Hospitals need patient rooms, wards and waiting areas disinfected between uses, often at night, without tying up cleaning staff. We want a self-driving disinfection robot that treats an empty room with ultraviolet light and a fine disinfectant fog, and cleans the air in an occupied one. We are a specialist maker and sell through dealers, whose technicians repair robots on site with hand tools.

The robot drives between beds and walls, and staff must see over it. It is wiped daily with disinfectant and lives in its own fog and light. One person must be able to push it, even with flat batteries. The emergency stop, and putting out the lamps when someone walks in, must work without software.

Hospitals already stock the lamps: 25 W germicidal tubes with IEC 60081 dimensions, 26 mm in diameter and 437 mm over their caps.

We have an assembly hall, a small machine shop and an electronics bench. Regular suppliers cover casting, moulding, forming, printing, machining, sheet metal, extrusion, coating and circuit boards.

| Need | Target |
|---|---|
| Volume | 150 a year |
| Narrowest passage | 600 mm |
| Height while driving | at most 1,450 mm |
| Height of fog outlet at work | at least 1,500 mm |
| Mass | at most 85 kg |
| Lamp power, all round | at least 200 W |
| Disinfectant carried | 1,000 ml (1.1 kg) |
| Fog | 350 g/h |
| Air cleaned | 40 m³/h |
| Work per charge | 3 h |
| Speed | at least 0.8 m/s |
| Ramps | 5° |
| Hand grip height | 850 to 1,100 mm |
| Forward push at the grip | 200 N without overturning, wheels braked or blocked |
| Parts and assembly | about €9,000 |

---

**1. Loads first**

I budget 72 kg, so 706 N on the floor. The cases that size things are:
- a 5° ramp
- a 200 N push at the grip
- the whole weight on one drive wheel when the robot is tipped sideways
- a wall hit at 0.9 m/s. If the bumper crushes 8 mm, that is 0.9² / (2 × 0.008) = 51 m/s², or 5 g.

**2. Low to drive, high to fog**

A fixed mast with its outlet above 1,500 mm breaks the 1,450 mm limit, so the head rises on a neck that sinks into the body. The frame has 622 mm between its plates. Less 24 mm of buffers and 133 mm of carriage, 465 mm of stroke remains. The robot stands 1,282 mm high lowered and 1,747 mm raised, over the carrying handle. Fog leaves at about 1,665 mm.

**3. Nine tubes, hidden while driving**

200 W needs at least eight tubes. Nine give 225 W and divide evenly: three in the neck and two behind each of three flaps, with the six directions 60° apart. Tubes fixed outside would meet bed frames. Hinged doors about 145 mm wide would swing far past the base. Instead, each flap is the back of a lamp carrier that turns 180° about its own middle. Its corner sweeps 75 mm round a pivot 165 mm from the centre. That stays inside the 250 mm base radius and passes the 80 mm neck radius by 10 mm. A self-locking worm motor rated at 1.5 N m turns it. Bush friction is only about 19 N × 0.2 × 10 mm = 0.04 N m.

**4. Fog from nine small discs**

A compressor and nozzle would need an air line through the moving neck. Nine ultrasonic mesh discs need only a cable. Each must give 350 / 9 = 39 g/h. Felt wicks feed them from a polyethylene tank of 103 mm inner radius, where 1,000 ml stands 30 mm deep, below the wick ports. Each disc pulls out in a cartridge.

**5. Air through the two side bays**

Each side takes 20 m³/h through 304 holes of 2.2 mm. That is 1,156 mm² and 4.8 m/s, which an 80 mm fan of 175 Pa should drive through filter and plasma cell.

**6. Two driven wheels and four castors**

Steered wheels would need room to turn. Two driven wheels turn the robot on the spot within a 530 mm circle, which leaves 35 mm a side in a 600 mm passage.

Each 160 mm wheel hangs on a sprung arm. The spring gives 1.6 N/mm × 32 mm = 51 N. Through its lever of 179 to 95 mm that is 96 N at the tyre, and the module's own weight makes it about 130 N. At a friction of 0.5 the two tyres pull 130 N, and more going forward, because the drive then presses the trailing arms down. A 5° ramp at 0.5 m/s² needs 62 + 36 = 98 N. That is 49 N × 80 mm = 3.9 N m a wheel, below the motor's rated 6.5. In reverse the tyres pull only about 91 N, enough to back up the ramp at a steady speed.

A wheel straight on the gearhead shaft would load it 55 mm out. It bolts to a hollow axle in two 6805 bearings instead. With the whole weight on one wheel, the outer bearing sees 706 × 46.2 / 13.7 = 2.4 kN. Tipped sideways, the robot stands on the tyre's outer edge, 13 mm further out, which makes 3.1 kN: **missed**, the static rating is about 2.6 kN. The bearings must be larger or further apart.

**7. Staying upright when pushed**

The front castors touch 155 mm ahead of the centre. Their swivel circles reach a radius of 242 mm, close to the skirt's inner wall, so they can't go further out. Alone they hold at most 706 × 0.155 / 0.97 = 113 N. An aluminium outrigger therefore carries two rollers 242 mm ahead and 10.5 mm off the floor. A ramp's foot needs 87 × tan 5° = 7.6 mm there. They are rollers, not skids, so that the robot runs away from the push. A second outrigger, turned round, carries two more 242 mm behind the centre. Without them a rearward pull of about 100 N against braked wheels would tip the robot.

**8. A lift that holds itself**

A belt would need a brake. A Tr12x3 screw has a lead angle of 5.2° and locks while friction stays above 0.09. Greased bronze can come close to that, so holding must be tested under driving vibration; if the neck creeps, the motor needs a brake. At 600 rpm it lifts 30 mm/s, so the stroke takes 16 s. Neck and head weigh about 84 N with disinfectant, against 300 N rated. Two 15 mm profile rails guide the carriage. Someone leaning 50 N on the raised head makes 39 N m. Over blocks 73 mm apart that is 270 N on each of four. A safety edge round the neck breaks the down command at 25 N.

**9. Power, stops and cables**

Lamps take about 240 W and everything else brings the load to 400 W. Two 25.6 V, 25 Ah modules hold 1,280 Wh. One big pack would weigh 11.5 kg; each module weighs 5.75 kg and slides out by hand.

The stop button opens the drive contactor, the lamp enables and the fog, flap and lift circuits directly. Three presence radars have break contacts in series with the lamp enables. The wheel brakes hold without power, and a pull knob behind each side hatch frees them.

Every ballast sits near its tube. The spiral cable to the moving neck therefore carries only 24 V and signals. It hangs round a guide rod.

**10. Covers without moulds**

I plan on €60,000 for an injection mould of a 500 mm cover. Over three years that is €133 a robot, for each of seven large covers. A forming tool at about €4,000 adds €9. So the large covers are vacuum-formed ABS, and the plain round plastic walls are flat sheet bent hot.

**Making**
- Formed, then routed: skirt, shoulder, deck, console, service cover, bowl, lid. These want draft and an even 3 mm wall.
- Cut flat, bent hot: body shell, waist ring, sensor band, light band, filter panels, side hatches.
- Printed nylon: hood, port well and lid, filter frames, camera bracket, handle.
- Laser-cut steel: chassis, floor and top plates, with threads made in a jig.
- Laser-cut and bent: bay trays, air boxes, battery strap, reflectors.
- Laser-cut and rolled: flaps, neck tube, rating plate.
- Sawn aluminium bar, tapped: frame, neck and castor posts, lift spine, pivot blocks, carriage cheeks.
- Milled: swing arms, rail anchors.
- Turned: axles, flap pivots, screw housing, atomiser seats, nozzles, cap.
- Rotationally moulded: tank.
- Laser-cut from plate: push rail and outriggers.
- Bought: motors, wheels, castors, rails, lead screw, batteries, lamps, fans, sensors, computer.

**Assembly and service**
1. Hang wheel modules, castors and springs on the chassis; add supply units and lidar.
2. Build floor plate, lift and posts as one tower and bolt it on.
3. Add side bays, lamp carriers, neck and top plate.
4. Fit skirt, then both outriggers; lower the bonded body over the frame.
5. Add rail, flaps, panels, batteries, deck, boards and console.
6. Build up the head, then test stops and fog.

Panels, side hatches, cap and cartridges come off by hand. The console comes off by two screws and a flap by four.

**Check**

| Target | Verdict |
|---|---|
| 150 a year | not shown: no piece needs an injection mould, but the assembly hours for three robots a week have to be worked out |
| 600 mm passage | met: 500 wide, 526 long, 530 turning |
| Driving height | met: 1,282 mm |
| Fog outlet | met: about 1,665 mm |
| Mass | 72 kg estimated, to be weighed |
| Lamp power | met: 225 W |
| Standard tubes | met: holders leave 2 mm of play |
| Disinfectant | met: 1,000 ml |
| Fog, air | to be tested |
| 3 h | not shown even when new: 1,280 / 400 = 3.2 h rests on an estimated load, which must be measured; a 7% loss of capacity ends that. At 80% capacity 3.2 × 0.8 = 2.6 h remain. Modules of 30 Ah would be too thick to go under the flap motors, so the modules must be exchanged once they no longer last 3 h |
| Speed | met by the drive: 0.9 m/s. Beside stairs, on floor sensors alone: **missed**, the present ones stop it from 0.24 m/s. Down a 5° ramp: **missed**, the controller holds it to 0.6 m/s so that the tyres can stop it. Stiffer suspension springs must load the tyres more; how much the castors can spare has to be worked out |
| 5° ramp | to be tested: at the crest a wheel needs 7.4 mm of upward travel. Bump pads 4 mm thick let the arm rise 4.65°, which is 95 × sin 4.65° = 7.7 mm; pads of 8 mm would leave 4.6, and the robot would rock |
| Grip height | met: 961 to 980 mm |
| 200 N push | rail met: 15.5 N m over a 310 mm span, 17 MPa against a yield of about 240. Braked on a level floor: to be tested. Blocked by a kerb that stops the rollers: **missed**, it goes over at about 134 N. The rollers must stand at least (200 − 134) × 0.97 / 706 = 0.091 m further ahead, higher for the ramp and behind a longer bumper; more if the finished robot proves lighter or more top-heavy. It then still fits a 600 mm passage but can't turn in it and must back out; whether ballast and a lower rail, over shorter flaps and filter panels, can shorten the reach has to be worked out |
| Stop and lamps-off without software | met by the wiring; radar coverage to be tested |
| Pushed when dead | to be tested: the knobs free the brakes, but the gearheads still turn with the wheels |
| Daily wiping, own fog and light | not shown: paint, bare acrylic, rubber and cable sheaths have to be tested in disinfectant and UV-C, and changed where they fail |
| €9,000 | not costed; formed covers, printed small parts and sawn bar serve it, but a priced parts list is due before release |

Other weak spots: a rearward pull of about 100 N against braked wheels rocks the robot onto its rear rollers. Whether it then follows the pull is to be tested; if a kerb stops the rollers, it can still go over, so the rear reach must be worked out along with the front one. The drop sensors lead the front castors by only 57 mm. At the normal 0.5 m/s² that stops the robot from 0.24 m/s, and from about 0.38 m/s if the tyres brake at their limit. Above that, camera and map must keep it from stairs. Added floor sensors must see an edge at least 0.9² / (2 × 0.5) = 0.81 m before the front castors, plus the reaction travel. Their kind, and a place from which they see the robot's whole width of floor, have to be worked out. Down a 5° ramp the tyres brake at only (91 − 62) / 72 = 0.4 m/s². The controller therefore holds the robot to 0.6 m/s there and brakes at 0.3 m/s², which takes 0.6² / (2 × 0.3) = 0.60 m, less than the 0.81 m. That needs a friction of 0.44, to be measured on a floor damp with fog.

**Open points**

The model that follows has neither the longer front reach nor the added floor sensors, the stronger axle bearings or the stiffer springs. Release waits for all four, for the priced parts list, and for the tests and sums still due above.

design.py (build123d, millimetres) builds the pieces and their assembly, and ends with product, the parts list, where each made piece names the folder of its shop programs. Its other words: bodies: what moves as one, the first standing still; joins: how the copies of a body hold; joints: a tree, each at 0 in the pose drawn; stops: copies that meet at the end of a range; couples: gears, screws, belts and cables; rolls: how it runs on the floor; springs: their two ends; cables: drawn only; order: each copy with the way it comes from, and how far; show: about six seconds of the product at work; along: threaded on before the wire is fixed; yearly: how many are made in a year; spec: the ratings, loads, sizes and flows of such a product; drives: what moves each axis; tools: tool points with their payload; unit: two parts of one bought reducer or screw. Part 1 of 6:

FILE: design.py
"""Hospital disinfection robot: differential base, three revolving lamp flaps, two plasma cleaners, a lifting lamp neck and a fog head."""
import math
from functools import cache

from build123d import *

# +x is the rear and -y the robot's left. Angles round the body count from the rear. Covers keep their height above the floor.

# ---- stock
WALL = 3  # covers
PLATE, THICK_PLATE, END_PLATE, SHELF_SHEET = 4.76, 9.53, 6.35, 3.04
BRACKET_SHEET, MIRROR_SHEET, NECK_SHEET = 1.52, 0.91, 1.9
POST, CLINCH_HOLE = 19.05, 4.2  # square bar, and the hole for an M3 clinch nut
EDGE_BREAK = 0.4  # on cut edges that a hand meets
SEAM, BOND, FORMED = 0.4, 0.1, 0.06  # open and bonded joints; what a formed wall may stand proud

# ---- base
BASE_R, BODY_R = 250, 200
SKIRT_Z, BAND_Z, WAIST_Z, SHOULDER_Z, BODY_Z, DECK_Z = 33, 89, 126, 165, 353, 1014
SKIRT_OPENING_R, SKIRT_DRAFT, SKIRT_EDGE = 224, 2.6, 10
SKIRT_FOOT_R = BASE_R - (BAND_Z - SKIRT_Z) * math.tan(math.radians(SKIRT_DRAFT))
SKIRT_LINE = [(SKIRT_OPENING_R, SKIRT_Z, 0), (SKIRT_FOOT_R, SKIRT_Z, SKIRT_EDGE), (BASE_R, BAND_Z, 0)]  # radius, height, fillet
SKIRT_SCREW_R, SKIRT_SCREW_ANGLES = 232, (20, -20, 55, -55, 125, -125, 164, -164)
BAND_R, BAND_LAP = BASE_R - WALL - 0.3, 6
WAIST_R = BAND_R + WALL + 0.1
BAND_BOTTOM, BAND_TOP = BAND_Z - BAND_LAP, SHOULDER_Z + 4
SONAR_Z, SONAR_D, SONAR_ANGLES = 107, 18, (23, -23, 90, -90, 157, -157)
CONTACT_W, CONTACT_H = 46, 26
DOCK_WINDOW_W, DOCK_WINDOW_Z0, DOCK_WINDOW_Z1 = 43, 132, 157
BUMPER_Z0, BUMPER_Z1, BUMPER_R, BUMPER_ARC = 54, 78, 261, 112
SHOULDER_LINE = [(BASE_R, SHOULDER_Z, 0), (248.2, 204, 70), (203.3, 278, 120), (BODY_R, BODY_Z, 0)]
SLOT_Z0, SLOT_Z1, SLOT_INNER_R, SLOT_END_R, SLOT_END_ANGLE = 224, 254, 208, 40, 103
SPEAKER_Z, SPEAKER_FIELD_R, SPEAKER_HOLE, SPEAKER_PITCH = 249, 29, 2.5, 5
COVER_Z0, COVER_Z1, COVER_W0, COVER_W1, COVER_CORNER = 202, 285, 318, 240, 14
COVER_SCREW_ANGLE, COVER_SCREW_ZS = 35.2, (214, 274)
PORT_Z0, PORT_Z1, PORT_W, PORT_CORNER, PORT_NOTCH = 217, 259, 90, 9, (16, 20, 3.5)
LABEL_Z0, LABEL_Z1, LABEL_W, LABEL_SHEET, LABEL_LEAN = 300, 340, 63, 0.61, 3.2

# ---- body
FLAP_ANGLES, BAY_ANGLES = (0, 120, -120), (-60, 60)
WINDOW_Z1, WINDOW_CORNER = 942, 4
FLAP_WINDOW_ARC, BAY_WINDOW_ARC = 44.4, 42
FLAP_Z0, FLAP_Z1, FLAP_ARC, FLAP_R, FLAP_SHEET, FLAP_CORNER = 356, 938, 42.4, BODY_R - 0.5, 3.04, 3
PANEL_ARC, PANEL_Z0, PANEL_Z1, HATCH_Z0, HATCH_Z1 = 41.2, 418, 939, 354.5, 415
GRILLE_PITCH, GRILLE_COLUMNS = 5, 19
OUTLET_Z, OUTLET_ROWS, OUTLET_HOLE = 441, 18, 2.6
INLET_Z, INLET_ROWS, INLET_HOLE = 536, 16, 2.2
PULL_W, PULL_Z0, PULL_Z1 = 42, 897, 933
SNIFF_HOLES = [(s, 385) for s in (-21, -16, -11, -6, 8)] + [(s, z) for s in (3, 8, 13) for z in (380, 375)] + [(8, 370)]  # along the arc, height
POWER_ANGLE, POWER_Z, POWER_HOLE = 162, 381, 25
RAIL_Z, RAIL_H, RAIL_R, RAIL_W = 961, 19.05, 265, 17
RAIL_ARC_END, RAIL_POST_END, RAIL_POST_R, RAIL_POST_ANGLE, RAIL_POST_W = 68.5, 80, 232, 74.5, 22
DECK_FLAT_Z, DECK_HOLE_R, DECK_SCREW_R = 1019.8, 104, 111
DECK_LINE = [(BODY_R, DECK_Z, 0), (199, 1026, 10), (134, 1037, 20), (118, DECK_FLAT_Z, 5), (DECK_HOLE_R, DECK_FLAT_Z, 0)]
HOOD_X, HOOD_W, HOOD_WALL = -162, 200, 3
HOOD_LINE = [(-150, 1030), (-186, 1026), (-250, 925)]  # x, height
HOOD_KNEE, HOOD_Z = 22, 932
CONSOLE_Z0, CONSOLE_CHIN_Z, CONSOLE_Z1 = 452, 548, 1016
CONSOLE_NOSE_X, CONSOLE_CHIN_X, CONSOLE_W, CONSOLE_FACE_W = -242, -219, 206, 170
CONSOLE_EDGE_X = -170.5
CONSOLE_RIM_W, CONSOLE_RIM_CORNER, CONSOLE_SCREW_Y, CONSOLE_SCREW_Z = 214, 88, 85, 672
CAMERA_Z, CAMERA_SLOT_W, CAMERA_SLOT_H, CAMERA_X = 615, 13, 73, -217
FRONT_OPENING = (130, 471, 912)  # width and heights; control board and computer come out through it
STOP_OPENING = (150, 940)  # width, height
STATUS_Z, STOP_Z, PANEL_HOLE = 857, 982, 22.5  # 22 mm control units

# ---- neck and head, raised
STROKE, NECK_R, NECK_TOP_Z = 465, 80, 1470
NECK_WINDOW_ANGLES, NECK_WINDOW_ARC, NECK_WINDOW_Z0, NECK_WINDOW_Z1, NECK_CORNER = (60, 180, -60), 50, 1040, 1407, 3  # the sills stand over the deck and shade the safety edge
HEAD_TURN, HEAD_R, LIGHT_Z0, LIGHT_Z1 = -25, 182, 1597, 1620
NECK_PLUG, NECK_PLUG_Z = 20, 1418
BOWL_Z, BOWL_FOOT, BOWL_KNEE = 1449.35, (80.2, 1488.2), (180.7, 1569)
BOWL_LINE = [(12, BOWL_Z, 0), (75.4, BOWL_Z, 6), (*BOWL_FOOT, 30), (*BOWL_KNEE, 55), (HEAD_R, LIGHT_Z0, 0)]
BOWL_SLOPE = math.degrees(math.atan2(BOWL_KNEE[1] - BOWL_FOOT[1], BOWL_KNEE[0] - BOWL_FOOT[0]))
VENT_FIELDS, VENT_COLUMNS, VENT_PITCH, VENT_ROWS = (60, 180, -60), 9, 7.6, ((93, 3.5), (102, 4), (113, 4), (125, 4.5), (137, 4.5))  # radius, hole
HEAD_HATCH_ARC, HEAD_HATCH_R0, HEAD_HATCH_R1, HEAD_HATCH_SCREW = 44, 96, 147, (126, 16)  # the screw by radius and angle
LID_TOP = 1681
SEAL_LIP = 0.7  # of the filler's grommet
CAP_Z, CAP_R, CAP_H = LID_TOP + 2 * SEAL_LIP + SEAM, 65, 22
POD_COUNT, POD_FIRST, POD_R, POD_TILT, POD_D, POD_H, POD_DRAFT, POD_BLEND = 9, 20, 124, 28, 61, 9, 6, 2
LID_KNEE, LID_HOLE_R = (181, 1627), 38
LID_LINE = [(HEAD_R, LIGHT_Z1, 0), (*LID_KNEE, 9), (LID_KNEE[0] - (LID_TOP - LID_KNEE[1]) / math.tan(math.radians(POD_TILT)), LID_TOP, 50), (LID_HOLE_R, LID_TOP, 0)]
HANDLE_Z, HANDLE_SPAN, HANDLE_RISE, HANDLE_W, HANDLE_T = CAP_Z + CAP_H / 2, 74, 48, 16, 11
HANDLE_FOLD = 66

# ---- fittings of the covers
PANEL_WALL, MAGNET_D, MAGNET_H, PILOT, SOCKET_D, PORT_FLANGE = 2, 8, 3, 2.3, 16, 11
LEAD_HOLE, BUMPER_LEAD_Z, BUMPER_LEAD_ANGLES = 6, 66, (45, 225)
RAIL_SEAT, RAIL_RELIEF, HATCH_SEAT, HANDLE_SEAT, COVER_SINK, COVER_GAP = 17, 0.45, 1.2, 5.5, 6.8, 0.6
ANCHOR_R0, ANCHOR_R1, ANCHOR_W, ANCHOR_SCREW = 176, 196.7, 42, (182, 16)
RIB_H, RIB_DEPTH, RIB_MAGNET_V, PANEL_RIB_ZS, HATCH_RIB_Z = 12, 8, 63.5, (426, 650, 878), 403
SHELL_RIB_ANGLES, SHELL_RIB_R, SHELL_RIB_Z0, SHELL_RIB_Z1 = (34.5, -34.5, 85.5, -85.5, 152, -152), 191, 333, 948
COVER_POST_R, COVER_POST_SCREWS = 190, (221, 231)
NECK_COLLAR_R0, NECK_COLLAR_R1, COLLAR_PILLAR, NECK_EDGE_W, NECK_EDGE_H, NECK_EDGE_LEAD = 82, 118, 12, 20, 18, (92, -150, 10)  # the lead's hole: radius, angle, size
RADAR_Z, RADAR_W, RADAR_H, RADAR_T, PULL_DEPTH, PULL_LIP = 998, 40, 22, 8, 13, 15
SPEAKER_SETBACK, SPEAKER_EARS, SPEAKER_BRACKET_W, SPEAKER_FOOT_U = 13, 66, 76, 173

# ---- frame
CHASSIS_Z, CHASSIS_R, FLOOR_Z, TOP_Z, INNER_R, TOP_FRONT_X, WELL_R = 126, 240, 325, 952, 190, -150, 84
CHASSIS_TOP, FLOOR_TOP, TOP_TOP = CHASSIS_Z + PLATE, FLOOR_Z + PLATE, TOP_Z + PLATE
FRONT_POST, REAR_POST, BODY_POST_U, BODY_POST_V = (-95, 78), (112, 112), 160, 72  # the batteries pass between the rear posts
BATTERY_X0, BATTERY_X1, BATTERY_W, BATTERY_H, BATTERY_SOCKET = -72, 118, 202, 76, (62, 50)  # each of two, one on the other; the sockets across and up
STRAP_X, STRAP_W, STRAP_FOOT, STRAP_PITCH, BATTERY_PLAY = 20, 110, 24, 80, 0.3
LATCH_W, LATCH_Z, LATCH_H, LATCH_SCREW, BATTERY_LIFT = 60, 170, 76, (18, 236), 72
DROP_SENSOR, DROP_PITCH, RELEASE_KNOB, RELEASE_HOLE = (212, 41), 32, (150, 40), (90, 113, 12)  # the knob by its place in the bay
DROP_VIEW_D = 40  # notches in the skirt's lip, clear of the drop sensors' 25 degree cones
ANGLE_W, ANGLE_FOOT, ANGLE_H, ANGLE_SCREW, ANGLE_TOP_SCREW = 50, 24, 64, (16, 15), (20, 46)
SKIRT_PILLAR, SHELF_PILLAR, DECK_PILLAR = 90, 90, 45
SHELF_Z = CHASSIS_TOP + SHELF_PILLAR
SHELF_R, ROOF_R, SLOT_NOSE, SLOT_TIP, SLOT_TAB, SHELF_LIP = 232, 211, (-155, 58), (-27, 209), 20, 15
LIDAR_X, LIDAR_D, LIDAR_SCREW = -190, 44, 20

# ---- wheels
WHEEL_D, WHEEL_W, WHEEL_Y, WHEEL_WEB, WHEEL_PCD = 160, 40, 192, 8, 38
ARM_Y, ARM_T, ARM_HUB, ARM_NOSE_R, ARM_TAIL, ARM_TAIL_H, ARM_ROD_HOLE = 137, 28, 32, 14, 102, 12, 11.5
PIVOT_X, PIVOT_D, PIVOT_BUSH_D, SPRING_X, DROOP, BUMP = -95, 12, 14, 84, 6.5, 4.65  # a ramp's crest lifts the wheel 7.4
BUMP_PAD, DROOP_WASHER_D = (20, 4), 18
GEAR_PCD, GEAR_PILOT, GEAR_SHAFT, KEY_W, KEY_TOP = 70, 5, 12, 4, 7.8
AXLE_D, AXLE_BEARING_D, BEARING_W, AXLE_SPACER, ARM_LIP_D = 25, 37, 7, 6.7, 33  # 6805 bearings
BEARING_GRIP = 0.01  # N7 seats
BEARING_END_ROOM = 0.3  # to the gearhead's pilot, so that its screws never clamp through the balls
BEARING_START = GEAR_PILOT + BEARING_END_ROOM
AXLE_SHOULDER = BEARING_START + 2 * BEARING_W + AXLE_SPACER
AXLE_START, AXLE_COLLAR_D, AXLE_FLANGE_D, AXLE_FLANGE_Z, AXLE_FACE, AXLE_END, CLIP_T, CLIP_GROOVE_D = 2, 28.5, 50, 29, 37, 41, 1.2, 23.9  # DIN 471
BLOCK_W, BLOCK_H, BLOCK_SCREW = 38.1, 60, 12
PIVOT_L, BUSH_FLANGE, ARM_END_PLAY = 50, 0.95, 0.5  # ISO 7379 shoulder; the widths along it scatter by 0.3 at worst
PIVOT_SEAT = PIVOT_L - ARM_T - 2 * BUSH_FLANGE - ARM_END_PLAY
SPRING_D, SPRING_WIRE, SPRING_FITTED, SPRING_FREE, SPRING_COILS, SPRING_POCKET = 22, 1.9, 80, 112, 10, (23, 2)  # 130 N on each tyre, 450 N left on the castors
SPRING_Y, SPRING_Z = ARM_Y + ARM_T / 2, WHEEL_D / 2 + ARM_TAIL_H - SPRING_POCKET[1]
CUP_D, CUP_BORE, CUP_FLANGE_D, CUP_FLANGE_H, CUP_TOP, CUP_SCREW = 31, 25, 50, 4, 8, 20
CUP_DEPTH = SPRING_Z + SPRING_FITTED - CHASSIS_TOP
CASTOR_X, CASTOR_Y, CASTOR_H, CASTOR_WHEEL_D, CASTOR_TRAIL, CASTOR_SWEEP = 170, 107, 70, 50, 15, 41
CASTOR_POST_D, CASTOR_SCREW, CASTOR_SINK = 31.75, 8, 13.6
ROLLER_X, ROLLER_GAP, ROLLER_D, ROLLER_W = -242, 10.5, 20, 11  # anti-tip rollers: behind the bumper's travel, and just clear of a 10 mm sill
ROLLER_Z, ROLLER_AXLE_D, ROLLER_AXLE_L, ROLLER_THREAD = ROLLER_GAP + ROLLER_D / 2, 8, 12, 9
OUTRIGGER_T, OUTRIGGER_TOE_R, OUTRIGGER_HEEL, OUTRIGGER_CORNER = 19.05, 9, 18, 5
OUTRIGGER_X0, OUTRIGGER_X1, OUTRIGGER_LEG, OUTRIGGER_FLANGE = -220, -136, 26, 20.7
OUTRIGGER_SCREW_XS, OUTRIGGER_TAB_L, OUTRIGGER_TAB_H, OUTRIGGER_TAB_PLAY = (-180, -146), 14, 4, 0.5
OUTRIGGER_TAB_X = sum(OUTRIGGER_SCREW_XS) / 2

# ---- lift
SCREW_X, SCREW_LEAD, NUT_D, NUT_PCD = -102, 3, 20, 27  # Tr12x3
SPINE_X, SPINE_W, SPINE_T, SPINE_SCREW_YS = -122, 101.6, 9.525, (-42, -24, 24, 42)
GUIDE_Y, GUIDE_Z, GUIDE_L, GUIDE_PITCH, GUIDE_H, BLOCK_PATTERN = 38, 340, 600, 40, 16, (25, 20)  # 15 mm profile rail
GUIDE_SCREW_ZS = [GUIDE_Z + GUIDE_PITCH / 2 + 2 * GUIDE_PITCH * k for k in range(8)]
DATUM_D, DATUM_L, DATUM_PROUD, DATUM_ZS = 4, 10, 3, (380, 880)  # two pins give the left rail its line
DATUM_Y = -GUIDE_Y + (15 + DATUM_D) / 2
BUFFER_H, CHEEK, CHEEK_SCREW_XS, CHEEK_SEAT = 12, 38.1, (-99, -79), 12
BUFFER_D, END_SENSOR_GAP = 15, 2  # the sensors stand further back than the buffers give
NECK_FLOOR_TOP = TOP_Z - BUFFER_H
LOWER_SENSOR_TIP, UPPER_SENSOR_TIP = FLOOR_TOP + BUFFER_H - END_SENSOR_GAP, NECK_FLOOR_TOP + END_SENSOR_GAP
NECK_Z = NECK_FLOOR_TOP - THICK_PLATE
CHEEK_X, CHEEK_Z = SPINE_X + GUIDE_H, FLOOR_TOP + BUFFER_H + STROKE
CARRIAGE_ZS = (CHEEK_Z + 26, NECK_Z - 25)
HOUSING_D, HOUSING_L, HOUSING_PCD, HOUSING_BEARING_D, HOUSING_NECK_D, HOUSING_NECK, HOUSING_BORE, HOUSING_WINDOW = 54, 60, 44, 22, 18, 3, 32, 24  # 608 bearings
COUPLING_Z, COUPLING_L = 275, 25

# ---- lamps
LAMP_L, LAMP_D, LAMP_CAP, LAMP_PINS, HOLDER_H, HOLDER_D = 437, 26, 20, 12.7, 17, 30  # T8 tube, G13 caps
LAMP_PLAY = 2  # the longest tube of IEC 60081, 437.4, needs 438.2 to tilt out
BALLAST_L, BALLAST_W, BALLAST_H, BALLAST_PITCH = 120, 30, 18, 134
REFLECTOR_H = LAMP_L + LAMP_PLAY + 2 * HOLDER_H + 2 * MIRROR_SHEET
FLAP_MIRROR = dict(back=84, wing=29, angle=50, tab=39.5, lamps=[(24, -24), (24, 24)], screws=(90, REFLECTOR_H - 90), size=4)  # lamps: before the back, across
NECK_MIRROR = dict(back=33, wing=35, angle=60, tab=34, lamps=[(19, 0)], screws=((REFLECTOR_H - BALLAST_PITCH) / 2, (REFLECTOR_H + BALLAST_PITCH) / 2), size=3)
MIRROR_RELIEF, WING_SETBACK = 1.5, 5
FLAP_PIVOT_R, FLAP_SPINE_X, FLAP_SPINE_T, FLAP_SPINE_SCREW, FLAG_Y, STOP_PIN_Y, STOP_PIN_D = 165, 14, 9.525, 5, 50, 24, 6
FLAP_MIRROR_Z = (FLAP_Z0 + FLAP_Z1 - REFLECTOR_H) / 2
CLEAT_X, CLEAT_W, CLEAT_SCREW, CLEAT_SINK = 10, 112, (18, 36), 9.1
JOURNAL_D, JOURNAL_BUSH_D, COLLAR_D, SPIGOT_D, SPIGOT_H, COLLAR_SCREW, FLAP_SHAFT, SET_SCREW_Z = 16, 18, 28, 12, 4, 10, 8, 338
WORM_SCREWS = [(u, v) for u in (14, -28) for v in (-14, 14)]
CROWN_Z, CROWN_R = NECK_FLOOR_TOP + REFLECTOR_H, 73
CROWN_TOP = CROWN_Z + THICK_PLATE
NECK_LAMP_R, NECK_POST_R, NECK_POST_D, NECK_TONGUE_ARC, NECK_TONGUE_W, NECK_CABLE_D = 54, 55, 12.7, 98, 114, 24

# ---- side bays; u runs outward and v along the wall
TRAY_BACK_U, TRAY_SIDE_V, TRAY_FLANGE_V, TRAY_Z0, TRAY_Z1, TRAY_SCREW_ZS = 100, 56, 81, 340, 945, (450, 830)
TRAY_FACE_U, TRAY_FLANGE_U = TRAY_BACK_U + BRACKET_SHEET, BODY_POST_U + POST / 2 + BRACKET_SHEET
BALLAST_VS, BALLAST_Z = (-37, 0, 37), 790
GUARD_W, GUARD_H, GUARD_FOOT, GUARD_WALL, GUARD_Z0, GUARD_Z1 = 44, 12, 7, 1.2, 350, 700
AIR_Z0, AIR_Z1, AIR_U, AIR_W, AIR_FOOT, AIR_SCREW_V = 430, 626, 159, 108, 18, 35
FAN_Z, FAN_PITCH, FAN_HOLE, FILTER_Z, FILTER_W, FILTER_H, FILTER_T = 483, 71.5, 76, 574, 94, 84, 28
FRAME_FLOOR, FRAME_RIM_R, FRAME_FOAM_T, FRAME_LEAD, OUTLET_H = 2, 196, 3, (12, 7), 90
INLET_SLOTS, INLET_SLOT_PITCH, INLET_SLOT = 11, 7.5, (5, 68)  # no finger passes to the plasma cell
PLASMA_W, PLASMA_H, BAFFLE_Z, BAFFLE_T = 80, 46, 533.5, 5
PLASMA_Z, PLASMA_PITCH, PLASMA_LEAD_Z, AIR_SENSOR_U, DUCT_FOAM_W, DUCT_FOAM_T = 527, 92, 470, 164, 12, 3

# ---- boards
BOARD_T, CONTROL_W, CONTROL_H, CONTROL_Z, CONTROL_HOLE, CONTROL_PILLAR = 1.6, 110, 160, 555, (44, 74), 10
COMPUTER_Z, COMPUTER_PITCH = 810, 176
PLUG_X, PLUG_PITCH = 45, 8
LEFT_PLUGS = ("contactor", "left sonars", "front edge", "dock receiver", "left flap motor", "lift motor", "lift encoder", "lower sensor", "left air sensor", "left fan", "left plasma", "left lamps",
              "left flap shut", "left flap open", "rear flap open", "upper sensor", "stop button")
RIGHT_PLUGS = ("right sonars", "rear edge", "floor light", "head", "wheel driver", "right flap motor", "rear flap motor", "power button", "right air sensor", "right fan", "right plasma", "right lamps",
               "right flap shut", "right flap open", "rear flap shut", "status light", "computer")
CONTROL_PLUGS = {name: (side * PLUG_X, (row - 8) * PLUG_PITCH) for side, names in ((1, LEFT_PLUGS), (-1, RIGHT_PLUGS)) for row, name in enumerate(names)} | {"supply": (0, -73)}
CONTROL_PLUGS |= {"radars": (-19, 73), "neck lamps": (2, 73), "neck edge": (17, 73)}
FOG_BOARD_D, FOG_BOARD_T, FOG_PLUG_R = 160, 2.4, 72
FOG_PLUG_ANGLES = {f"atomiser {k + 1}": 120 * (k // 3) + 12 * (k % 3) + 16 for k in range(POD_COUNT)} | {f"fan {k + 1}": a + 12 for k, a in enumerate(VENT_FIELDS)} | {"level sensor": 2, "head light": 122}
RISER, CABLE_HOLE, LEAD_Z, TERMINAL_X, TERMINAL_PITCH = (-122, 36), 31, 12, -25, 52
ROD_X, ROD_D, ROD_L, ROD_HOLE, COIL_R, SPIRAL_D = 34, 9.525, 612, 13, 24, 8  # the spiral cable hangs round the rod
LANE_Y, LANE_CLIP_XS, LANE_CLIP_D, CLIP_WALL, CLIP_EAR = 65, (-125, -45), 13, 1.2, 6
WHEEL_GLAND, DOCK_GLAND, GLAND_D, GLAND_PITCH = (141, 37), (143, -78), 12, 1.5  # M12 cable glands

# ---- head
HEAD_PILLAR_R, HEAD_PILLAR_LS = 58, (25, 90, 10)
FOG_BOARD_Z = BOWL_Z + WALL + HEAD_PILLAR_LS[1]
HEAD_TRAY_Z, HEAD_TRAY_R, HEAD_FAN_R, HEAD_FAN_PITCH = FOG_BOARD_Z + FOG_BOARD_T + HEAD_PILLAR_LS[2], 154, 128, 32
HEAD_TRAY_TOP = HEAD_TRAY_Z + SHELF_SHEET
TANK_Z, TANK_R, TANK_SHOULDER_Z, TANK_NECK_R, TANK_TOP = HEAD_TRAY_TOP + 4, 106, 1603, 34, CAP_Z
TANK_LINE = [(10, TANK_Z, 0), (TANK_R, TANK_Z, 8), (TANK_R, TANK_SHOULDER_Z, 6), (TANK_NECK_R, TANK_SHOULDER_Z + (TANK_R - TANK_NECK_R) * math.tan(math.radians(POD_TILT)), 10), (TANK_NECK_R, TANK_TOP, 0)]
LID_SCREW_R, STAY_T, STAY_SCREW = 142, 5, (132, 9)
POD_HOLE, POD_VENT, POD_VENT_R, SEAT_D, SEAT_L, SEAT_FLANGE_D, SEAT_FLANGE_H, SEAT_GROOVE_D = 25, 3.5, 18.5, 24.6, 12, 31, 2, 22.6
POD_LEAD, POD_LEAD_ANGLE = 1.2, 20  # the O-ring's lead-in, ISO 3601-2
DISC_D, DISC_H, NOZZLE_H, WICK_D, WICK_L, DISC_LEAD = 18, 3, 4, 8, 108, (6.8, 2)  # 16 mm mesh disc in its gasket
DISC_SOCKET_X, DISC_SOCKET_D, DISC_SOCKET_DEPTH, WICK_TIP, BOWL_CABLE_D = 8, 5, 5, 6, 5
BARB, BARB_H, PORT_HOLE, HEAD_CABLE_HOLE, HEAD_FOAM_T = 0.35, 1.4, 11, 12, 4
CAP_EDGE, CAP_PLUG, CAP_GROOVE_R, CAP_GROOVE_Z, TANK_BORE_R, TANK_BORE_L = 5, 18, 29.15, 8, 31.8, 20  # O-ring 58 x 3 of 55 Shore A, squeezed 12%: the cap pulls out with 35 to 60 N


# ======== helpers
LOW, HIGH = (Align.CENTER, Align.CENTER, Align.MIN), (Align.CENTER, Align.CENTER, Align.MAX)
PITCH = {3: 0.5, 4: 0.7, 5: 0.8, 6: 1, 10: 1.5}
CLEAR = {3: 3.4, 4: 4.5, 5: 5.5, 6: 6.6, 10: 11}
UP, DOWN, REAR, FRONT = (0, 0, 1), (0, 0, -1), (1, 0, 0), (-1, 0, 0)


def sin(angle):
    return math.sin(math.radians(angle))


def cos(angle):
    return math.cos(math.radians(angle))


def tan(angle):
    return math.tan(math.radians(angle))


def polar(radius, angle):
    return radius * cos(angle), radius * sin(angle)


def turned(point, angle):
    return point[0] * cos(angle) - point[1] * sin(angle), point[0] * sin(angle) + point[1] * cos(angle)


def both(points):
    """Points on the left and on the right."""
    return [(x, side * y) for x, y in points for side in (-1, 1)]


def arc_of(length, radius):
    return math.degrees(length / radius)


def facing(point, way):
    """A place whose z points the given way."""
    return Plane(point, z_dir=way).location


def outward(radius, angle, z, rise=0):
    """A place on a round wall: z points out and up by rise, x along the wall."""
    return Plane((*polar(radius, angle), z), x_dir=polar(1, angle + 90), z_dir=(*polar(cos(rise), angle), sin(rise))).location


def bore(d, depth, above=0):
    """A plain hole, down from each active place."""
    with Locations((0, 0, above)):
        Cylinder(d / 2, depth + above, align=HIGH, mode=Mode.SUBTRACT)


def tapped(size, depth, above=0):
    """A blind thread over its tap drill."""
    bore(size, depth, above)
    bore(size - PITCH[size], depth + 3 * PITCH[size])


def wall_line(corners, inset=0.0, past=0.0):
    """A wall's section through corners (radius, height, fillet), moved in by inset; its ends run on by past."""
    points = [Vector(r, z) for r, z, _ in corners]
    ways = [(b - a).normalized() for a, b in zip(points, points[1:])]
    normals = [Vector(-w.Y, w.X) for w in ways]
    slide = lambda w, n: Vector(inset / n.X, 0) if abs(w.Y) > abs(w.X) else Vector(0, inset / n.Y)
    moved = [points[0] + slide(ways[0], normals[0]) - ways[0] * past]
    moved += [p + (a + b) * (inset / (1 + a.dot(b))) for p, a, b in zip(points[1:], normals, normals[1:])]
    moved.append(points[-1] + slide(ways[-1], normals[-1]) + ways[-1] * past)
    radii = [c[2] - (inset if a.cross(b).Z > 0 else -inset) for c, a, b in zip(corners[1:], ways, ways[1:])]
    with BuildLine() as line:
        FilletPolyline(*moved, radius=radii)
    return line.wire(), moved[0], moved[-1]


def wall_section(corners, outer=0.0, inner=WALL):
    """The section between two insets of a wall line, in the xz plane."""
    (first, a, b), (second, c, d) = wall_line(corners, outer), wall_line(corners, inner)
    return Plane.XZ * Face(Wire([*first.edges(), Edge.make_line(b, d), *second.edges(), Edge.make_line(c, a)]))


def filled_section(corners, inset=0.0, past=0.0):
    """All between a wall line and the axis, in the xz plane."""
    line, a, b = wall_line(corners, inset, past)
    return Plane.XZ * Face(Wire([*line.edges(), *Wire.make_polygon([b, (0, b.Y), (0, a.Y), a], close=False).edges()]))


def radius_at(corners, z, inset=0.0):
    return wall_line(corners, inset)[0].intersect(Axis((0, z, 0), REAR))[0].X


def on_shoulder(angle, z):
    """A place on the shoulder's outside."""
    lean = math.degrees(math.atan2(radius_at(SHOULDER_LINE, z - 0.5) - radius_at(SHOULDER_LINE, z + 0.5), 1))
    return outward(radius_at(SHOULDER_LINE, z), angle, z, lean)


def on_bowl(radius, angle):
    """A place on the bowl's conical underside."""
    return outward(radius, angle, BOWL_FOOT[1] + (radius - BOWL_FOOT[0]) * tan(BOWL_SLOPE), BOWL_SLOPE - 90)


def on_lid(radius, angle):
    """A place on the lid's conical top."""
    return outward(radius, angle, LID_KNEE[1] + (LID_KNEE[0] - radius) * tan(POD_TILT), 90 - POD_TILT)


def bent_section(points, thickness):
    """Sheet along the corners of its middle line, bent at an inner radius of one thickness."""
    with BuildSketch() as section:
        with BuildLine():
            FilletPolyline(*points, radius=1.5 * thickness)
        trace(line_width=thickness)
    return section.sketch


def curved_plate(r0, r1, z0, z1, arc, corner=0.0):
    """A piece of a round wall about +x, with radial edges."""
    with BuildPart() as plate:
        with BuildSketch(Plane.XZ.rotated((0, 0, -arc / 2))):
            with Locations((r0, z0)):
                Rectangle(r1 - r0, z1 - z0, align=Align.MIN)
        revolve(axis=Axis.Z, revolution_arc=arc)
        if corner:
            fillet([e for e in plate.edges().filter_by(GeomType.LINE) if abs(e.tangent_at().Z) < 0.1], corner)
    return plate.part


def body_window(z0, z1, arc, corner=WINDOW_CORNER):
    return curved_plate(BODY_R - 2 * WALL, BODY_R + WALL, z0, z1, arc, corner)


def holes_at(points, d, top):
    """Holes right through a plate that stands on z = 0."""
    with Locations(*[(x, y, top) for x, y in points]):
        bore(d, top)


def turning(*points):
    """A half section (radius, height) in the xz plane."""
    return Plane.XZ * Face(Wire.make_polygon(points))


# ======== hole patterns that pieces share
BASE_POSTS = both([FRONT_POST, REAR_POST])
BODY_POSTS = [turned((BODY_POST_U, side * BODY_POST_V), a) for a in BAY_ANGLES for side in (-1, 1)]
CASTORS = both([(-CASTOR_X, CASTOR_Y), (CASTOR_X, CASTOR_Y)])
CASTOR_SCREWS = [(x + side * CASTOR_SCREW, y) for x, y in CASTORS for side in (-1, 1)]
OUTRIGGER_SCREWS = [(x, 0) for x in OUTRIGGER_SCREW_XS]
BLOCK_Y = ARM_Y - 1 - BLOCK_W / 2
BLOCK_SCREWS = both([(PIVOT_X + side * BLOCK_SCREW, BLOCK_Y) for side in (-1, 1)])
SPRINGS = both([(SPRING_X, SPRING_Y)])
CUP_SCREWS = both([(SPRING_X + side * CUP_SCREW, SPRING_Y) for side in (-1, 1)])
GEAR_SCREWS = [polar(GEAR_PCD / 2, 45 + 90 * k) for k in range(4)]
WHEEL_SCREWS = [polar(WHEEL_PCD / 2, 45 + 90 * k) for k in range(4)]
SKIRT_PILLARS = [polar(SKIRT_SCREW_R, a) for a in SKIRT_SCREW_ANGLES]
SHELF_PILLARS = both([(-68, 148), (-146, 55)])
STRAP_SCREWS = both([(STRAP_X + side * STRAP_PITCH / 2, BATTERY_W / 2 + STRAP_FOOT - 8) for side in (-1, 1)])
BATTERY_STOPS = [Pos(BATTERY_X1 + SHELF_SHEET + BATTERY_PLAY, 0, CHASSIS_TOP), Pos(BATTERY_X0, 0, CHASSIS_TOP) * Rot(0, 0, 180)]
SENSOR_ANGLES = [Rot(0, 0, a) * Pos(AIR_SENSOR_U, 0, FLOOR_TOP) * Rot(0, 0, 180) for a in BAY_ANGLES]
UNITS = {"Wheel driver": (180, 0, 90, 124), "Dock receiver": (218, 0, 90, 46), "Converter": (-185, 0, 90, 76), "Contactor": (-192, -78, 90, 56), "Fuse block": (-192, 78, 90, 56)}  # x, y, turn, screw pitch
UNIT_SCREWS = [(x, y + side * pitch / 2) for x, y, _, pitch in UNITS.values() for side in (-1, 1)]
COVER_POST_HOLES = [polar(r, side * COVER_SCREW_ANGLE) for side in (-1, 1) for r in COVER_POST_SCREWS]
CHASSIS_CABLE_HOLES, GLANDS = both([RISER]), both([WHEEL_GLAND]) + [DOCK_GLAND]
TERMINAL_SCREWS = both([(TERMINAL_X, TERMINAL_PITCH / 2)])
DROP_SENSORS = both([(side * DROP_SENSOR[0], DROP_SENSOR[1]) for side in (-1, 1)])
DROP_SCREWS = [(x, y + side * DROP_PITCH / 2) for x, y in DROP_SENSORS for side in (-1, 1)]
RELEASE_KNOBS = both([turned(RELEASE_KNOB, BAY_ANGLES[1])])
LANE_CLIPS = [Pos(x, side * LANE_Y, FLOOR_TOP) * Rot(0, 0, 90 - 90 * side) for x in LANE_CLIP_XS for side in (-1, 1)]
SPIRAL_CLIPS = [Pos(TERMINAL_X + 27, -COIL_R, FLOOR_TOP) * Rot(0, 0, 180), Pos(TERMINAL_X + 27, -COIL_R, NECK_Z) * Rot(180, 0, 0)]
LANE_CLIP_SCREWS, SPIRAL_CLIP_SCREWS = [[at * Pos(0, d / 2 + CLIP_EAR, 2 * CLIP_WALL) for at in clips] for clips, d in ((LANE_CLIPS, LANE_CLIP_D), (SPIRAL_CLIPS, SPIRAL_D))]
FLOOR_CLIP_HOLES, NECK_CLIP_HOLES = [[tuple(at.position)[:2] for at in places] for places in (LANE_CLIP_SCREWS + SPIRAL_CLIP_SCREWS[:1], SPIRAL_CLIP_SCREWS[1:])]
CLEAT_SCREWS = both([CLEAT_SCREW])
FLAP_PIVOTS = [polar(FLAP_PIVOT_R, a) for a in FLAP_ANGLES]
FLAP_SENSORS = [turned((FLAP_PIVOT_R, side * FLAG_Y), a) for a in FLAP_ANGLES for side in (-1, 1)]
WORM_HOLES = [turned((FLAP_PIVOT_R + u, v), a) for a in FLAP_ANGLES for u, v in WORM_SCREWS]
FLAP_SPINE_SCREWS = both([(FLAP_SPINE_X + FLAP_SPINE_T / 2, FLAP_SPINE_SCREW)])
COLLAR_SCREWS = both([(0, COLLAR_SCREW)])
HOUSING_SCREWS = [polar(HOUSING_PCD / 2, 45 + 90 * k) for k in range(4)]
SPINE_SCREWS = [(SPINE_X - SPINE_T / 2, y) for y in SPINE_SCREW_YS]
LOWER_BUFFERS, UPPER_BUFFERS, LOWER_SENSOR, UPPER_SENSOR = both([(-95, 45)]), both([(-89, 51)]), (-78, -32), (-93, -24)
SPEAKER_FEET = both([(SPEAKER_FOOT_U, 25)])
SPEAKER_SCREWS = [turned(p, a) for a in BAY_ANGLES for p in SPEAKER_FEET]
FLOOR_CABLE_HOLES = both([(-155, 28)])
TOP_CABLE_HOLES = [polar(140, a) for a in BAY_ANGLES]
ANCHOR_ANGLES = (-RAIL_POST_ANGLE, RAIL_POST_ANGLE, 0)
ANCHOR_SCREWS = [turned((ANCHOR_SCREW[0], side * ANCHOR_SCREW[1]), a) for a in ANCHOR_ANGLES for side in (-1, 1)]
DECK_PILLARS = [polar(DECK_SCREW_R, a) for a in FLAP_ANGLES]
CHEEK_SCREWS = both([(x, GUIDE_Y) for x in CHEEK_SCREW_XS])
NUT_SCREWS = [(SCREW_X + x, y) for x, y in (polar(NUT_PCD / 2, 45 + 90 * k) for k in range(4))]
CARRIAGE_SCREWS = [(side * BLOCK_PATTERN[0] / 2, z + up * BLOCK_PATTERN[1] / 2) for z in CARRIAGE_ZS for side in (-1, 1) for up in (-1, 1)]
CONTROL_SCREWS = both([(side * CONTROL_HOLE[0], CONTROL_HOLE[1]) for side in (-1, 1)])
COMPUTER_SCREWS = [(y, COMPUTER_Z + side * COMPUTER_PITCH / 2) for y in (-20, 20) for side in (-1, 1)]
NECK_LAMPS = [polar(NECK_LAMP_R, a) for a in NECK_WINDOW_ANGLES]
NECK_POSTS = [polar(NECK_POST_R, a) for a in FLAP_ANGLES]
NECK_SCREWS = [outward(NECK_R, a, NECK_Z + THICK_PLATE / 2) for a in (25, -25, 95, -95)]
NECK_OPENINGS = [(a, NECK_WINDOW_Z0, NECK_WINDOW_Z1, NECK_WINDOW_ARC) for a in NECK_WINDOW_ANGLES]
NECK_OPENINGS += [(180, NECK_Z - 10, NECK_FLOOR_TOP + 1, NECK_TONGUE_ARC), (HEAD_TURN, NECK_PLUG_Z - NECK_PLUG / 2, NECK_PLUG_Z + NECK_PLUG / 2, arc_of(NECK_PLUG, NECK_R))]
HEAD_PILLARS = [polar(HEAD_PILLAR_R, a + 55) for a in FLAP_ANGLES]  # this and the next three turn with the head
HEAD_FAN_SCREWS = [turned((HEAD_FAN_R + side * HEAD_FAN_PITCH / 2, side * HEAD_FAN_PITCH / 2), a) for a in VENT_FIELDS for side in (-1, 1)]
STAY_SCREWS = [turned((STAY_SCREW[0], side * STAY_SCREW[1]), a) for a in FLAP_ANGLES for side in (-1, 1)]
HEAD_CABLE_HOLES = [polar(120, a + 28) for a in FLAP_ANGLES]
HANDLE_PIVOTS = [facing((0, side * CAP_R, HANDLE_Z - CAP_Z), (0, side, 0)) for side in (-1, 1)]


def angle_screws(places):
    return [tuple((at * Pos(ANGLE_SCREW[0], side * ANGLE_SCREW[1])).position)[:2] for at in places for side in (-1, 1)]


# ======== base covers
@cache
def make_skirt():
    with BuildPart() as skirt:
        revolve(wall_section(SKIRT_LINE), Axis.Z)
        with Locations(*[(x, y, SKIRT_Z + WALL) for x, y in CASTORS]):  # room to swivel
            bore(2 * CASTOR_SWEEP, WALL, WALL)
        with Locations(*[(x, y, SKIRT_Z + WALL) for x, y in DROP_SENSORS]):  # the drop sensors' view of the floor
            bore(DROP_VIEW_D, WALL, WALL)
        with Locations(*[(x, y, SKIRT_Z + WALL) for x, y in SKIRT_PILLARS]):
            bore(CLEAR[4], WALL)
        with Locations(*[outward(BASE_R, a, BUMPER_LEAD_Z) for a in BUMPER_LEAD_ANGLES]):  # for the safety edges' leads
            bore(LEAD_HOLE, 3 * WALL)
    return skirt.part


@cache
def make_sensor_band():
    """Black acrylic that passes infrared; it is the spigot for skirt, waist ring and shoulder."""
    with BuildPart() as band:
        with BuildSketch(Plane.XY.offset(BAND_BOTTOM)):
            Circle(BAND_R)
            Circle(BAND_R - WALL, mode=Mode.SUBTRACT)
        extrude(amount=BAND_TOP - BAND_BOTTOM)
        with Locations(*[outward(BAND_R, a, SONAR_Z) for a in SONAR_ANGLES]):
            bore(SONAR_D, 2 * WALL, 1)
        add(curved_plate(BAND_R - 2 * WALL, BASE_R, SONAR_Z - CONTACT_H / 2, SONAR_Z + CONTACT_H / 2, arc_of(CONTACT_W, BAND_R), 2), mode=Mode.SUBTRACT)
    return band.part


@cache
def make_waist_ring():
    with BuildPart() as ring:
        with BuildSketch(Plane.XY.offset(WAIST_Z)):
            Circle(WAIST_R)
            Circle(WAIST_R - WALL, mode=Mode.SUBTRACT)
        extrude(amount=SHOULDER_Z - SEAM - WAIST_Z)
        add(curved_plate(BASE_R - 2 * WALL, BASE_R + WALL, DOCK_WINDOW_Z0, DOCK_WINDOW_Z1, arc_of(DOCK_WINDOW_W, BASE_R), 2), mode=Mode.SUBTRACT)
    return ring.part


def cover_outline(inset=0.0):
    """The service opening, seen from the rear."""
    with BuildSketch(Plane.YZ) as outline:
        Polygon((-COVER_W0 / 2, COVER_Z0), (COVER_W0 / 2, COVER_Z0), (COVER_W1 / 2, COVER_Z1), (-COVER_W1 / 2, COVER_Z1), align=None)
        fillet(outline.vertices(), COVER_CORNER)
        if inset:
            offset(amount=-inset)
    return outline.sketch

def port_outline(inset=0.0):
    with BuildSketch(Plane.YZ) as outline:
        with Locations((0, (PORT_Z0 + PORT_Z1) / 2)):
            RectangleRounded(PORT_W - 2 * inset, PORT_Z1 - PORT_Z0 - 2 * inset, PORT_CORNER - inset)
    return outline.sketch


def speaker_holes(angle):
    """A round field of holes in staggered rows."""
    n = int(SPEAKER_FIELD_R / SPEAKER_PITCH) + 2
    spots = [((i + j % 2 / 2) * SPEAKER_PITCH, j * SPEAKER_PITCH * sin(60)) for j in range(-n, n + 1) for i in range(-n, n + 1)]
    middle = on_shoulder(angle, SPEAKER_Z)
    return [middle * Pos(x, y) for x, y in spots if math.hypot(x, y) <= SPEAKER_FIELD_R]


@cache
def make_shoulder():
    with BuildPart() as shoulder:
        revolve(wall_section(SHOULDER_LINE), Axis.Z)
        with BuildSketch(Plane.XY.offset(SLOT_Z0)):  # lidar slot
            SlotArc(Edge.make_circle(SLOT_INNER_R + SLOT_END_R, start_angle=SLOT_END_ANGLE, end_angle=360 - SLOT_END_ANGLE), 2 * SLOT_END_R)
        extrude(amount=SLOT_Z1 - SLOT_Z0, mode=Mode.SUBTRACT)
        extrude(cover_outline(), BASE_R + 1, dir=REAR, mode=Mode.SUBTRACT)
        with Locations(*[at for a in BAY_ANGLES for at in speaker_holes(a)]):
            bore(SPEAKER_HOLE, 3 * WALL, 4)
    return shoulder.part


PORT_FLOOR_X = radius_at(SHOULDER_LINE, PORT_Z1) - 12
PORT_MAGNETS = [on_shoulder(side * 9.2, (PORT_Z0 + PORT_Z1) / 2) * Pos(0, 0, -WALL - 2) for side in (-1, 1)]
COVER_SCREWS = [on_shoulder(side * COVER_SCREW_ANGLE, z) for side in (-1, 1) for z in COVER_SCREW_ZS]
PORT_SWITCH, PORT_SOCKET = [facing((PORT_FLOOR_X, y, (PORT_Z0 + PORT_Z1) / 2), REAR) for y in (-12, 12)]


def port_opening():
    """The port with the finger notch over it."""
    with BuildSketch(Plane.YZ) as opening:
        add(Plane.YZ.to_local_coords(port_outline()))
        with Locations((0, PORT_Z1)):
            RectangleRounded(*PORT_NOTCH)
    return opening.sketch


@cache
def make_service_cover():
    with BuildPart() as cover:
        revolve(wall_section(SHOULDER_LINE), Axis.Z)
        extrude(cover_outline(COVER_GAP), BASE_R + 1, dir=REAR, mode=Mode.INTERSECT)
        extrude(port_opening(), BASE_R + 1, dir=REAR, mode=Mode.SUBTRACT)
        with Locations(*COVER_SCREWS):
            CounterSinkHole(CLEAR[3] / 2, COVER_SINK / 2, 2 * WALL, 90)
    return cover.part


@cache
def make_port_well():
    """Bonded behind the service cover, it carries the main switch and the charging socket."""
    with BuildPart() as well:
        revolve(wall_section(SHOULDER_LINE, WALL, WALL + PANEL_WALL), Axis.Z)
        extrude(port_outline(-PORT_FLANGE), BASE_R + 1, dir=REAR, mode=Mode.INTERSECT)
        with BuildPart():
            extrude(Pos(PORT_FLOOR_X - PANEL_WALL) * port_outline(-PANEL_WALL), 60, dir=REAR)
            revolve(filled_section(SHOULDER_LINE, WALL + 1), Axis.Z, mode=Mode.INTERSECT)
        extrude(Pos(PORT_FLOOR_X) * port_outline(), 60, dir=REAR, mode=Mode.SUBTRACT)
        with BuildPart():
            with Locations(*PORT_MAGNETS):
                Box(24, 14, 7, align=HIGH)
            extrude(Pos(PORT_FLOOR_X - 1) * port_outline(-1), 60, dir=REAR, mode=Mode.INTERSECT)
        with Locations(*PORT_MAGNETS):
            bore(MAGNET_D + 0.1, MAGNET_H)
        with Locations(PORT_SWITCH):
            Box(19.2, 12.9, 3 * WALL, mode=Mode.SUBTRACT)
        with Locations(PORT_SOCKET):
            bore(SOCKET_D, 2 * WALL)
    return well.part


@cache
def make_port_lid():
    with BuildPart() as lid:
        revolve(wall_section(SHOULDER_LINE), Axis.Z)
        extrude(port_outline(COVER_GAP), BASE_R + 1, dir=REAR, mode=Mode.INTERSECT)
        with Locations(*PORT_MAGNETS):
            Cylinder(MAGNET_D / 2 + 1.5, 3, align=LOW)
            Cylinder(MAGNET_D / 2 + 0.05, MAGNET_H, align=LOW, mode=Mode.SUBTRACT)
    return lid.part


LABEL_R = radius_at(SHOULDER_LINE, LABEL_Z0) + 1


@cache
def make_rating_plate():
    with BuildPart() as plate:
        add(curved_plate(LABEL_R, LABEL_R + LABEL_SHEET, 0, LABEL_Z1 - LABEL_Z0, arc_of(LABEL_W, LABEL_R), 3))
    return plate.part


# ======== body covers
RAIL_END_SCREWS = [outward(BODY_R, side * RAIL_POST_ANGLE, RAIL_Z + RAIL_H / 2) * Pos(v, 0) for side in (-1, 1) for v in (-8, 8)]
RAIL_MID_SCREWS = [outward(BODY_R, 0, RAIL_Z + RAIL_H / 2 + v) for v in (-4.4, 4.4)]
RAIL_HOLES = [(RAIL_END_SCREWS, 5, 11.2), (RAIL_MID_SCREWS, 3, 6.8)]  # thread, head
BODY_WINDOWS = [(a, BODY_Z - 10, WINDOW_Z1, FLAP_WINDOW_ARC) for a in FLAP_ANGLES] + [(a, BODY_Z - 10, WINDOW_Z1, BAY_WINDOW_ARC) for a in BAY_ANGLES]
BODY_WINDOWS += [(180, *FRONT_OPENING[1:], arc_of(FRONT_OPENING[0], BODY_R)), (180, STOP_OPENING[1], DECK_Z + 10, arc_of(STOP_OPENING[0], BODY_R))]
BODY_HOLES = [(at, 6.6) for at in RAIL_END_SCREWS] + [(at, 4) for at in RAIL_MID_SCREWS] + [(outward(BODY_R, POWER_ANGLE, POWER_Z), POWER_HOLE)]


@cache
def make_body_shell():
    with BuildPart() as shell:
        with BuildSketch(Plane.XY.offset(BODY_Z + BOND)):
            Circle(BODY_R)
            Circle(BODY_R - WALL, mode=Mode.SUBTRACT)
        extrude(amount=DECK_Z - BODY_Z - 2 * BOND)
        for angle, z0, z1, arc in BODY_WINDOWS:
            add(body_window(z0, z1, arc), rotation=(0, 0, angle), mode=Mode.SUBTRACT)
        for at, d in BODY_HOLES:
            with Locations(at):
                bore(d, 2 * WALL, 1)
    return shell.part


@cache
def make_flap():
    with BuildPart() as flap:
        add(curved_plate(FLAP_R - FLAP_SHEET, FLAP_R, FLAP_Z0, FLAP_Z1, FLAP_ARC, FLAP_CORNER))
        chamfer(flap.faces().sort_by(SortBy.AREA)[-2:].edges(), EDGE_BREAK)
    return flap.part


def grille(z, rows):
    """Holes by their distance along the arc and their height."""
    return [((i - (GRILLE_COLUMNS - 1) / 2) * GRILLE_PITCH, z + j * GRILLE_PITCH) for j in range(rows) for i in range(GRILLE_COLUMNS)]


GRILLES = [(grille(OUTLET_Z, OUTLET_ROWS), OUTLET_HOLE), (grille(INLET_Z, INLET_ROWS), INLET_HOLE)]


@cache
def make_filter_panel():
    with BuildPart() as panel:
        add(curved_plate(BODY_R - PANEL_WALL, BODY_R, PANEL_Z0, PANEL_Z1, PANEL_ARC, 3))
        add(body_window(PULL_Z0, PULL_Z1, arc_of(PULL_W, BODY_R), 2), mode=Mode.SUBTRACT)
        for holes, d in GRILLES:
            with Locations(*[outward(BODY_R, arc_of(s, BODY_R), z) for s, z in holes]):
                bore(d, WALL, 1)
    return panel.part


@cache
def make_sensor_hatch():
    with BuildPart() as hatch:
        add(curved_plate(BODY_R - PANEL_WALL, BODY_R, HATCH_Z0, HATCH_Z1, PANEL_ARC, 3))
        with Locations(*[outward(BODY_R, arc_of(s, BODY_R), z) for s, z in SNIFF_HOLES]):
            bore(3, WALL, 1)
    return hatch.part


@cache
def make_panel_pull():
    """A finger recess that runs up behind a lip, so that a fingertip hooks behind its upper half."""
    arc, inside = arc_of(PULL_W, BODY_R), BODY_R - PANEL_WALL
    with BuildPart() as pull:
        add(curved_plate(inside - PULL_DEPTH - 2, inside, PULL_Z0 - 4, PULL_Z1 + 4, arc + 2.4, 3))
        add(curved_plate(inside - 1, BODY_R - 0.6, PULL_Z1 - PULL_LIP, PULL_Z1 - 0.4, arc - 0.25, 1.8))
        add(curved_plate(inside - 3, inside + 1, PULL_Z0, PULL_Z1 - PULL_LIP - 1, arc, 2), mode=Mode.SUBTRACT)
        add(curved_plate(inside - PULL_DEPTH, inside - 1.5, PULL_Z0, PULL_Z1, arc, 2), mode=Mode.SUBTRACT)
    return pull.part


def rail_outline():
    inner_r, gap = RAIL_R - RAIL_W, BODY_R + 0.2
    with BuildSketch() as outline:
        with BuildLine():
            end, knee, foot = polar(RAIL_R, RAIL_ARC_END), polar(RAIL_POST_R, RAIL_POST_END), polar(gap, RAIL_POST_END)
            flip = lambda p: (p[0], -p[1])
            ThreePointArc(flip(end), (RAIL_R, 0), end)
            Polyline(end, knee, foot)
            ThreePointArc(foot, (gap, 0), flip(foot))
            Polyline(flip(foot), flip(knee), flip(end))
        make_face()
        with BuildSketch(mode=Mode.SUBTRACT) as hand_room:
            Circle(inner_r)
            Polygon((0, 0), polar(2 * RAIL_R, -RAIL_ARC_END), (3 * RAIL_R, 0), polar(2 * RAIL_R, RAIL_ARC_END), align=None, mode=Mode.INTERSECT)
            Rectangle(3 * RAIL_R, RAIL_POST_W, mode=Mode.SUBTRACT)
        fillet([v for v in outline.vertices() if math.hypot(v.X, v.Y) > gap + 5], 5)
    return outline.sketch


def rail_mouths():
    """Places and sizes of the countersinks that break the counterbores' mouths; the oval mouths in the slanted ends take two each"""
    (_, _, end_head), (middle, _, middle_head) = RAIL_HOLES
    mouths = [(at * Pos(0, 0, RAIL_R - BODY_R), middle_head + 2 * EDGE_BREAK) for at in middle]
    for at in RAIL_END_SCREWS:
        side = math.copysign(1, at.position.Y)
        end, knee = Vector(polar(RAIL_R, side * RAIL_ARC_END)), Vector(polar(RAIL_POST_R, side * RAIL_POST_END))
        along = (knee - end).normalized()
        face = Plane(end, z_dir=along.cross(Vector(UP)) * side)
        oval = end_head / 2 * (1 / face.z_dir.dot(at.z_axis.direction) - 1)
        mouths += [(facing(face.intersect(at.z_axis) + along * way * oval, face.z_dir), end_head + 2 * EDGE_BREAK) for way in (-1, 1)]
    return mouths


@cache
def make_push_rail():
    with BuildPart() as rail:
        extrude(Pos(0, 0, RAIL_Z) * rail_outline(), RAIL_H, dir=UP)
        chamfer(rail.faces().filter_by(Plane.XY).edges(), EDGE_BREAK)
        for places, size, head in RAIL_HOLES:
            with Locations(*[at * Pos(0, 0, RAIL_SEAT) for at in places]):
                CounterSinkHole(CLEAR[size] / 2, head / 2, RAIL_SEAT + 5, 90)
                with Locations((0, 0, -RAIL_RELIEF)):  # the counterbore ends in its drill's point
                    Cylinder(head / 2, RAIL_R - BODY_R, align=LOW, mode=Mode.SUBTRACT)
                    Cone(0, head / 2, head / 2 / tan(59), align=HIGH, mode=Mode.SUBTRACT)
        for at, d in rail_mouths():
            with Locations(at * Pos(0, 0, 1)):
                Cone(0, d / 2 + 1, d / 2 + 1, align=HIGH, mode=Mode.SUBTRACT)
    return rail.part


def hood_notch(gap=0.0):
    with BuildSketch() as notch:
        with Locations((HOOD_X - gap, 0)):
            RectangleRounded(100, HOOD_W - 2 * gap, 5 - gap, align=(Align.MAX, Align.CENTER))
    return notch.sketch


@cache
def make_deck():
    with BuildPart() as deck:
        revolve(wall_section(DECK_LINE), Axis.Z)
        extrude(Pos(0, 0, DECK_Z - 1) * hood_notch(), 40, dir=UP, mode=Mode.SUBTRACT)
        with Locations(*[(*polar(DECK_SCREW_R, a), DECK_FLAT_Z) for a in FLAP_ANGLES]):
            bore(CLEAR[4], WALL)
    return deck.part


def console_nose(z):
    """How far the console stands out: a straight rake that curls back into the body under its chin."""
    rake = CONSOLE_CHIN_X + (CONSOLE_NOSE_X - CONSOLE_CHIN_X) * (z - CONSOLE_CHIN_Z) / (HOOD_Z - CONSOLE_CHIN_Z)
    return rake + 17 * (max(CONSOLE_CHIN_Z - z, 0) / (CONSOLE_CHIN_Z - CONSOLE_Z0)) ** 2


def console_points(z):
    """Half the console's plan at that height, from its flank to its nose."""
    narrow = 1 - 0.62 * (max(CONSOLE_CHIN_Z - z, 0) / (CONSOLE_CHIN_Z - CONSOLE_Z0 + 10)) ** 2.6
    nose, flank, face = console_nose(z), CONSOLE_W / 2 * narrow, CONSOLE_FACE_W / 2 * narrow
    corner = nose + 13 + 10 * (1 - narrow)
    return [(-140, flank + 5), ((corner - 140) / 2, flank - 1), (corner + 9, face + 7), (corner, face), (corner - 5.5, face - 11), (nose + 2.2, face / 2), (nose, 0)]


def console_plan(z):
    half = console_points(z)
    return Edge.make_spline([(x, -y, z) for x, y in half] + [(x, y, z) for x, y in half[-2::-1]], parameters=[0, 34, 60, 72, 85, 118, 161, 204, 237, 250, 262, 288, 322])


@cache
def console_body(inset=0.0):
    sections = []
    for k in range(34):
        z = CONSOLE_Z0 - 10 + k * 18 + inset
        plan, above, points = console_plan(z), console_plan(z + 1), []
        for u in [i / 32 for i in range(33)]:
            point, way = plan.position_at(u), plan.tangent_at(u)
            inward = Vector(way.Y, -way.X)
            points.append(point + inward * inset * math.hypot(1, (above.position_at(u) - point).dot(inward)) - way * inset * (u == 0) + way * inset * (u == 1))
        sections.append(Wire([Edge.make_spline(points, parameters=list(range(33))), Edge.make_line(points[-1], points[0])]))
    return Solid.make_loft(sections)


def on_console(y, z):
    """A place on the console's outside."""
    plan = console_plan(z)
    point = plan.intersect(Axis((0, y, z), FRONT))[0]
    way = plan.tangent_at(Vector(point))
    return facing(Vector(point), (-way.Y, way.X, 0))


def console_rim():
    """The console's outline, seen from the front."""
    with BuildSketch(Plane.YZ) as rim:
        with Locations((0, CONSOLE_Z0)):
            Rectangle(CONSOLE_RIM_W, CONSOLE_Z1 - CONSOLE_Z0, align=(Align.CENTER, Align.MIN))
        fillet(rim.vertices().sort_by(Axis.Y)[:2], CONSOLE_RIM_CORNER)
    return rim.sketch


def under_hood(inset=0.0):
    """All below the hood's slope, seen from the side."""
    with BuildSketch(Plane.XZ) as side:
        Polygon(*HOOD_LINE, (-300, HOOD_LINE[2][1] - 30), (-300, 400), (-100, 400), (-100, HOOD_LINE[0][1]), align=None)
        fillet([v for v in side.vertices() if abs(v.X - HOOD_LINE[1][0]) < 0.1], HOOD_KNEE)
        if inset:
            offset(amount=-inset, kind=Kind.INTERSECTION)
    return side.sketch


HOOD_SLOPE = math.degrees(math.atan2(HOOD_LINE[1][1] - HOOD_LINE[2][1], HOOD_LINE[1][0] - HOOD_LINE[2][0]))
STOP_AT = outward(-HOOD_LINE[1][0] + (HOOD_LINE[1][1] - STOP_Z) / tan(HOOD_SLOPE), 180, STOP_Z, 90 - HOOD_SLOPE) * Pos(0, 0, -2)
CONSOLE_RAKE = math.degrees(math.atan2(CONSOLE_NOSE_X - CONSOLE_CHIN_X, HOOD_Z - CONSOLE_CHIN_Z))
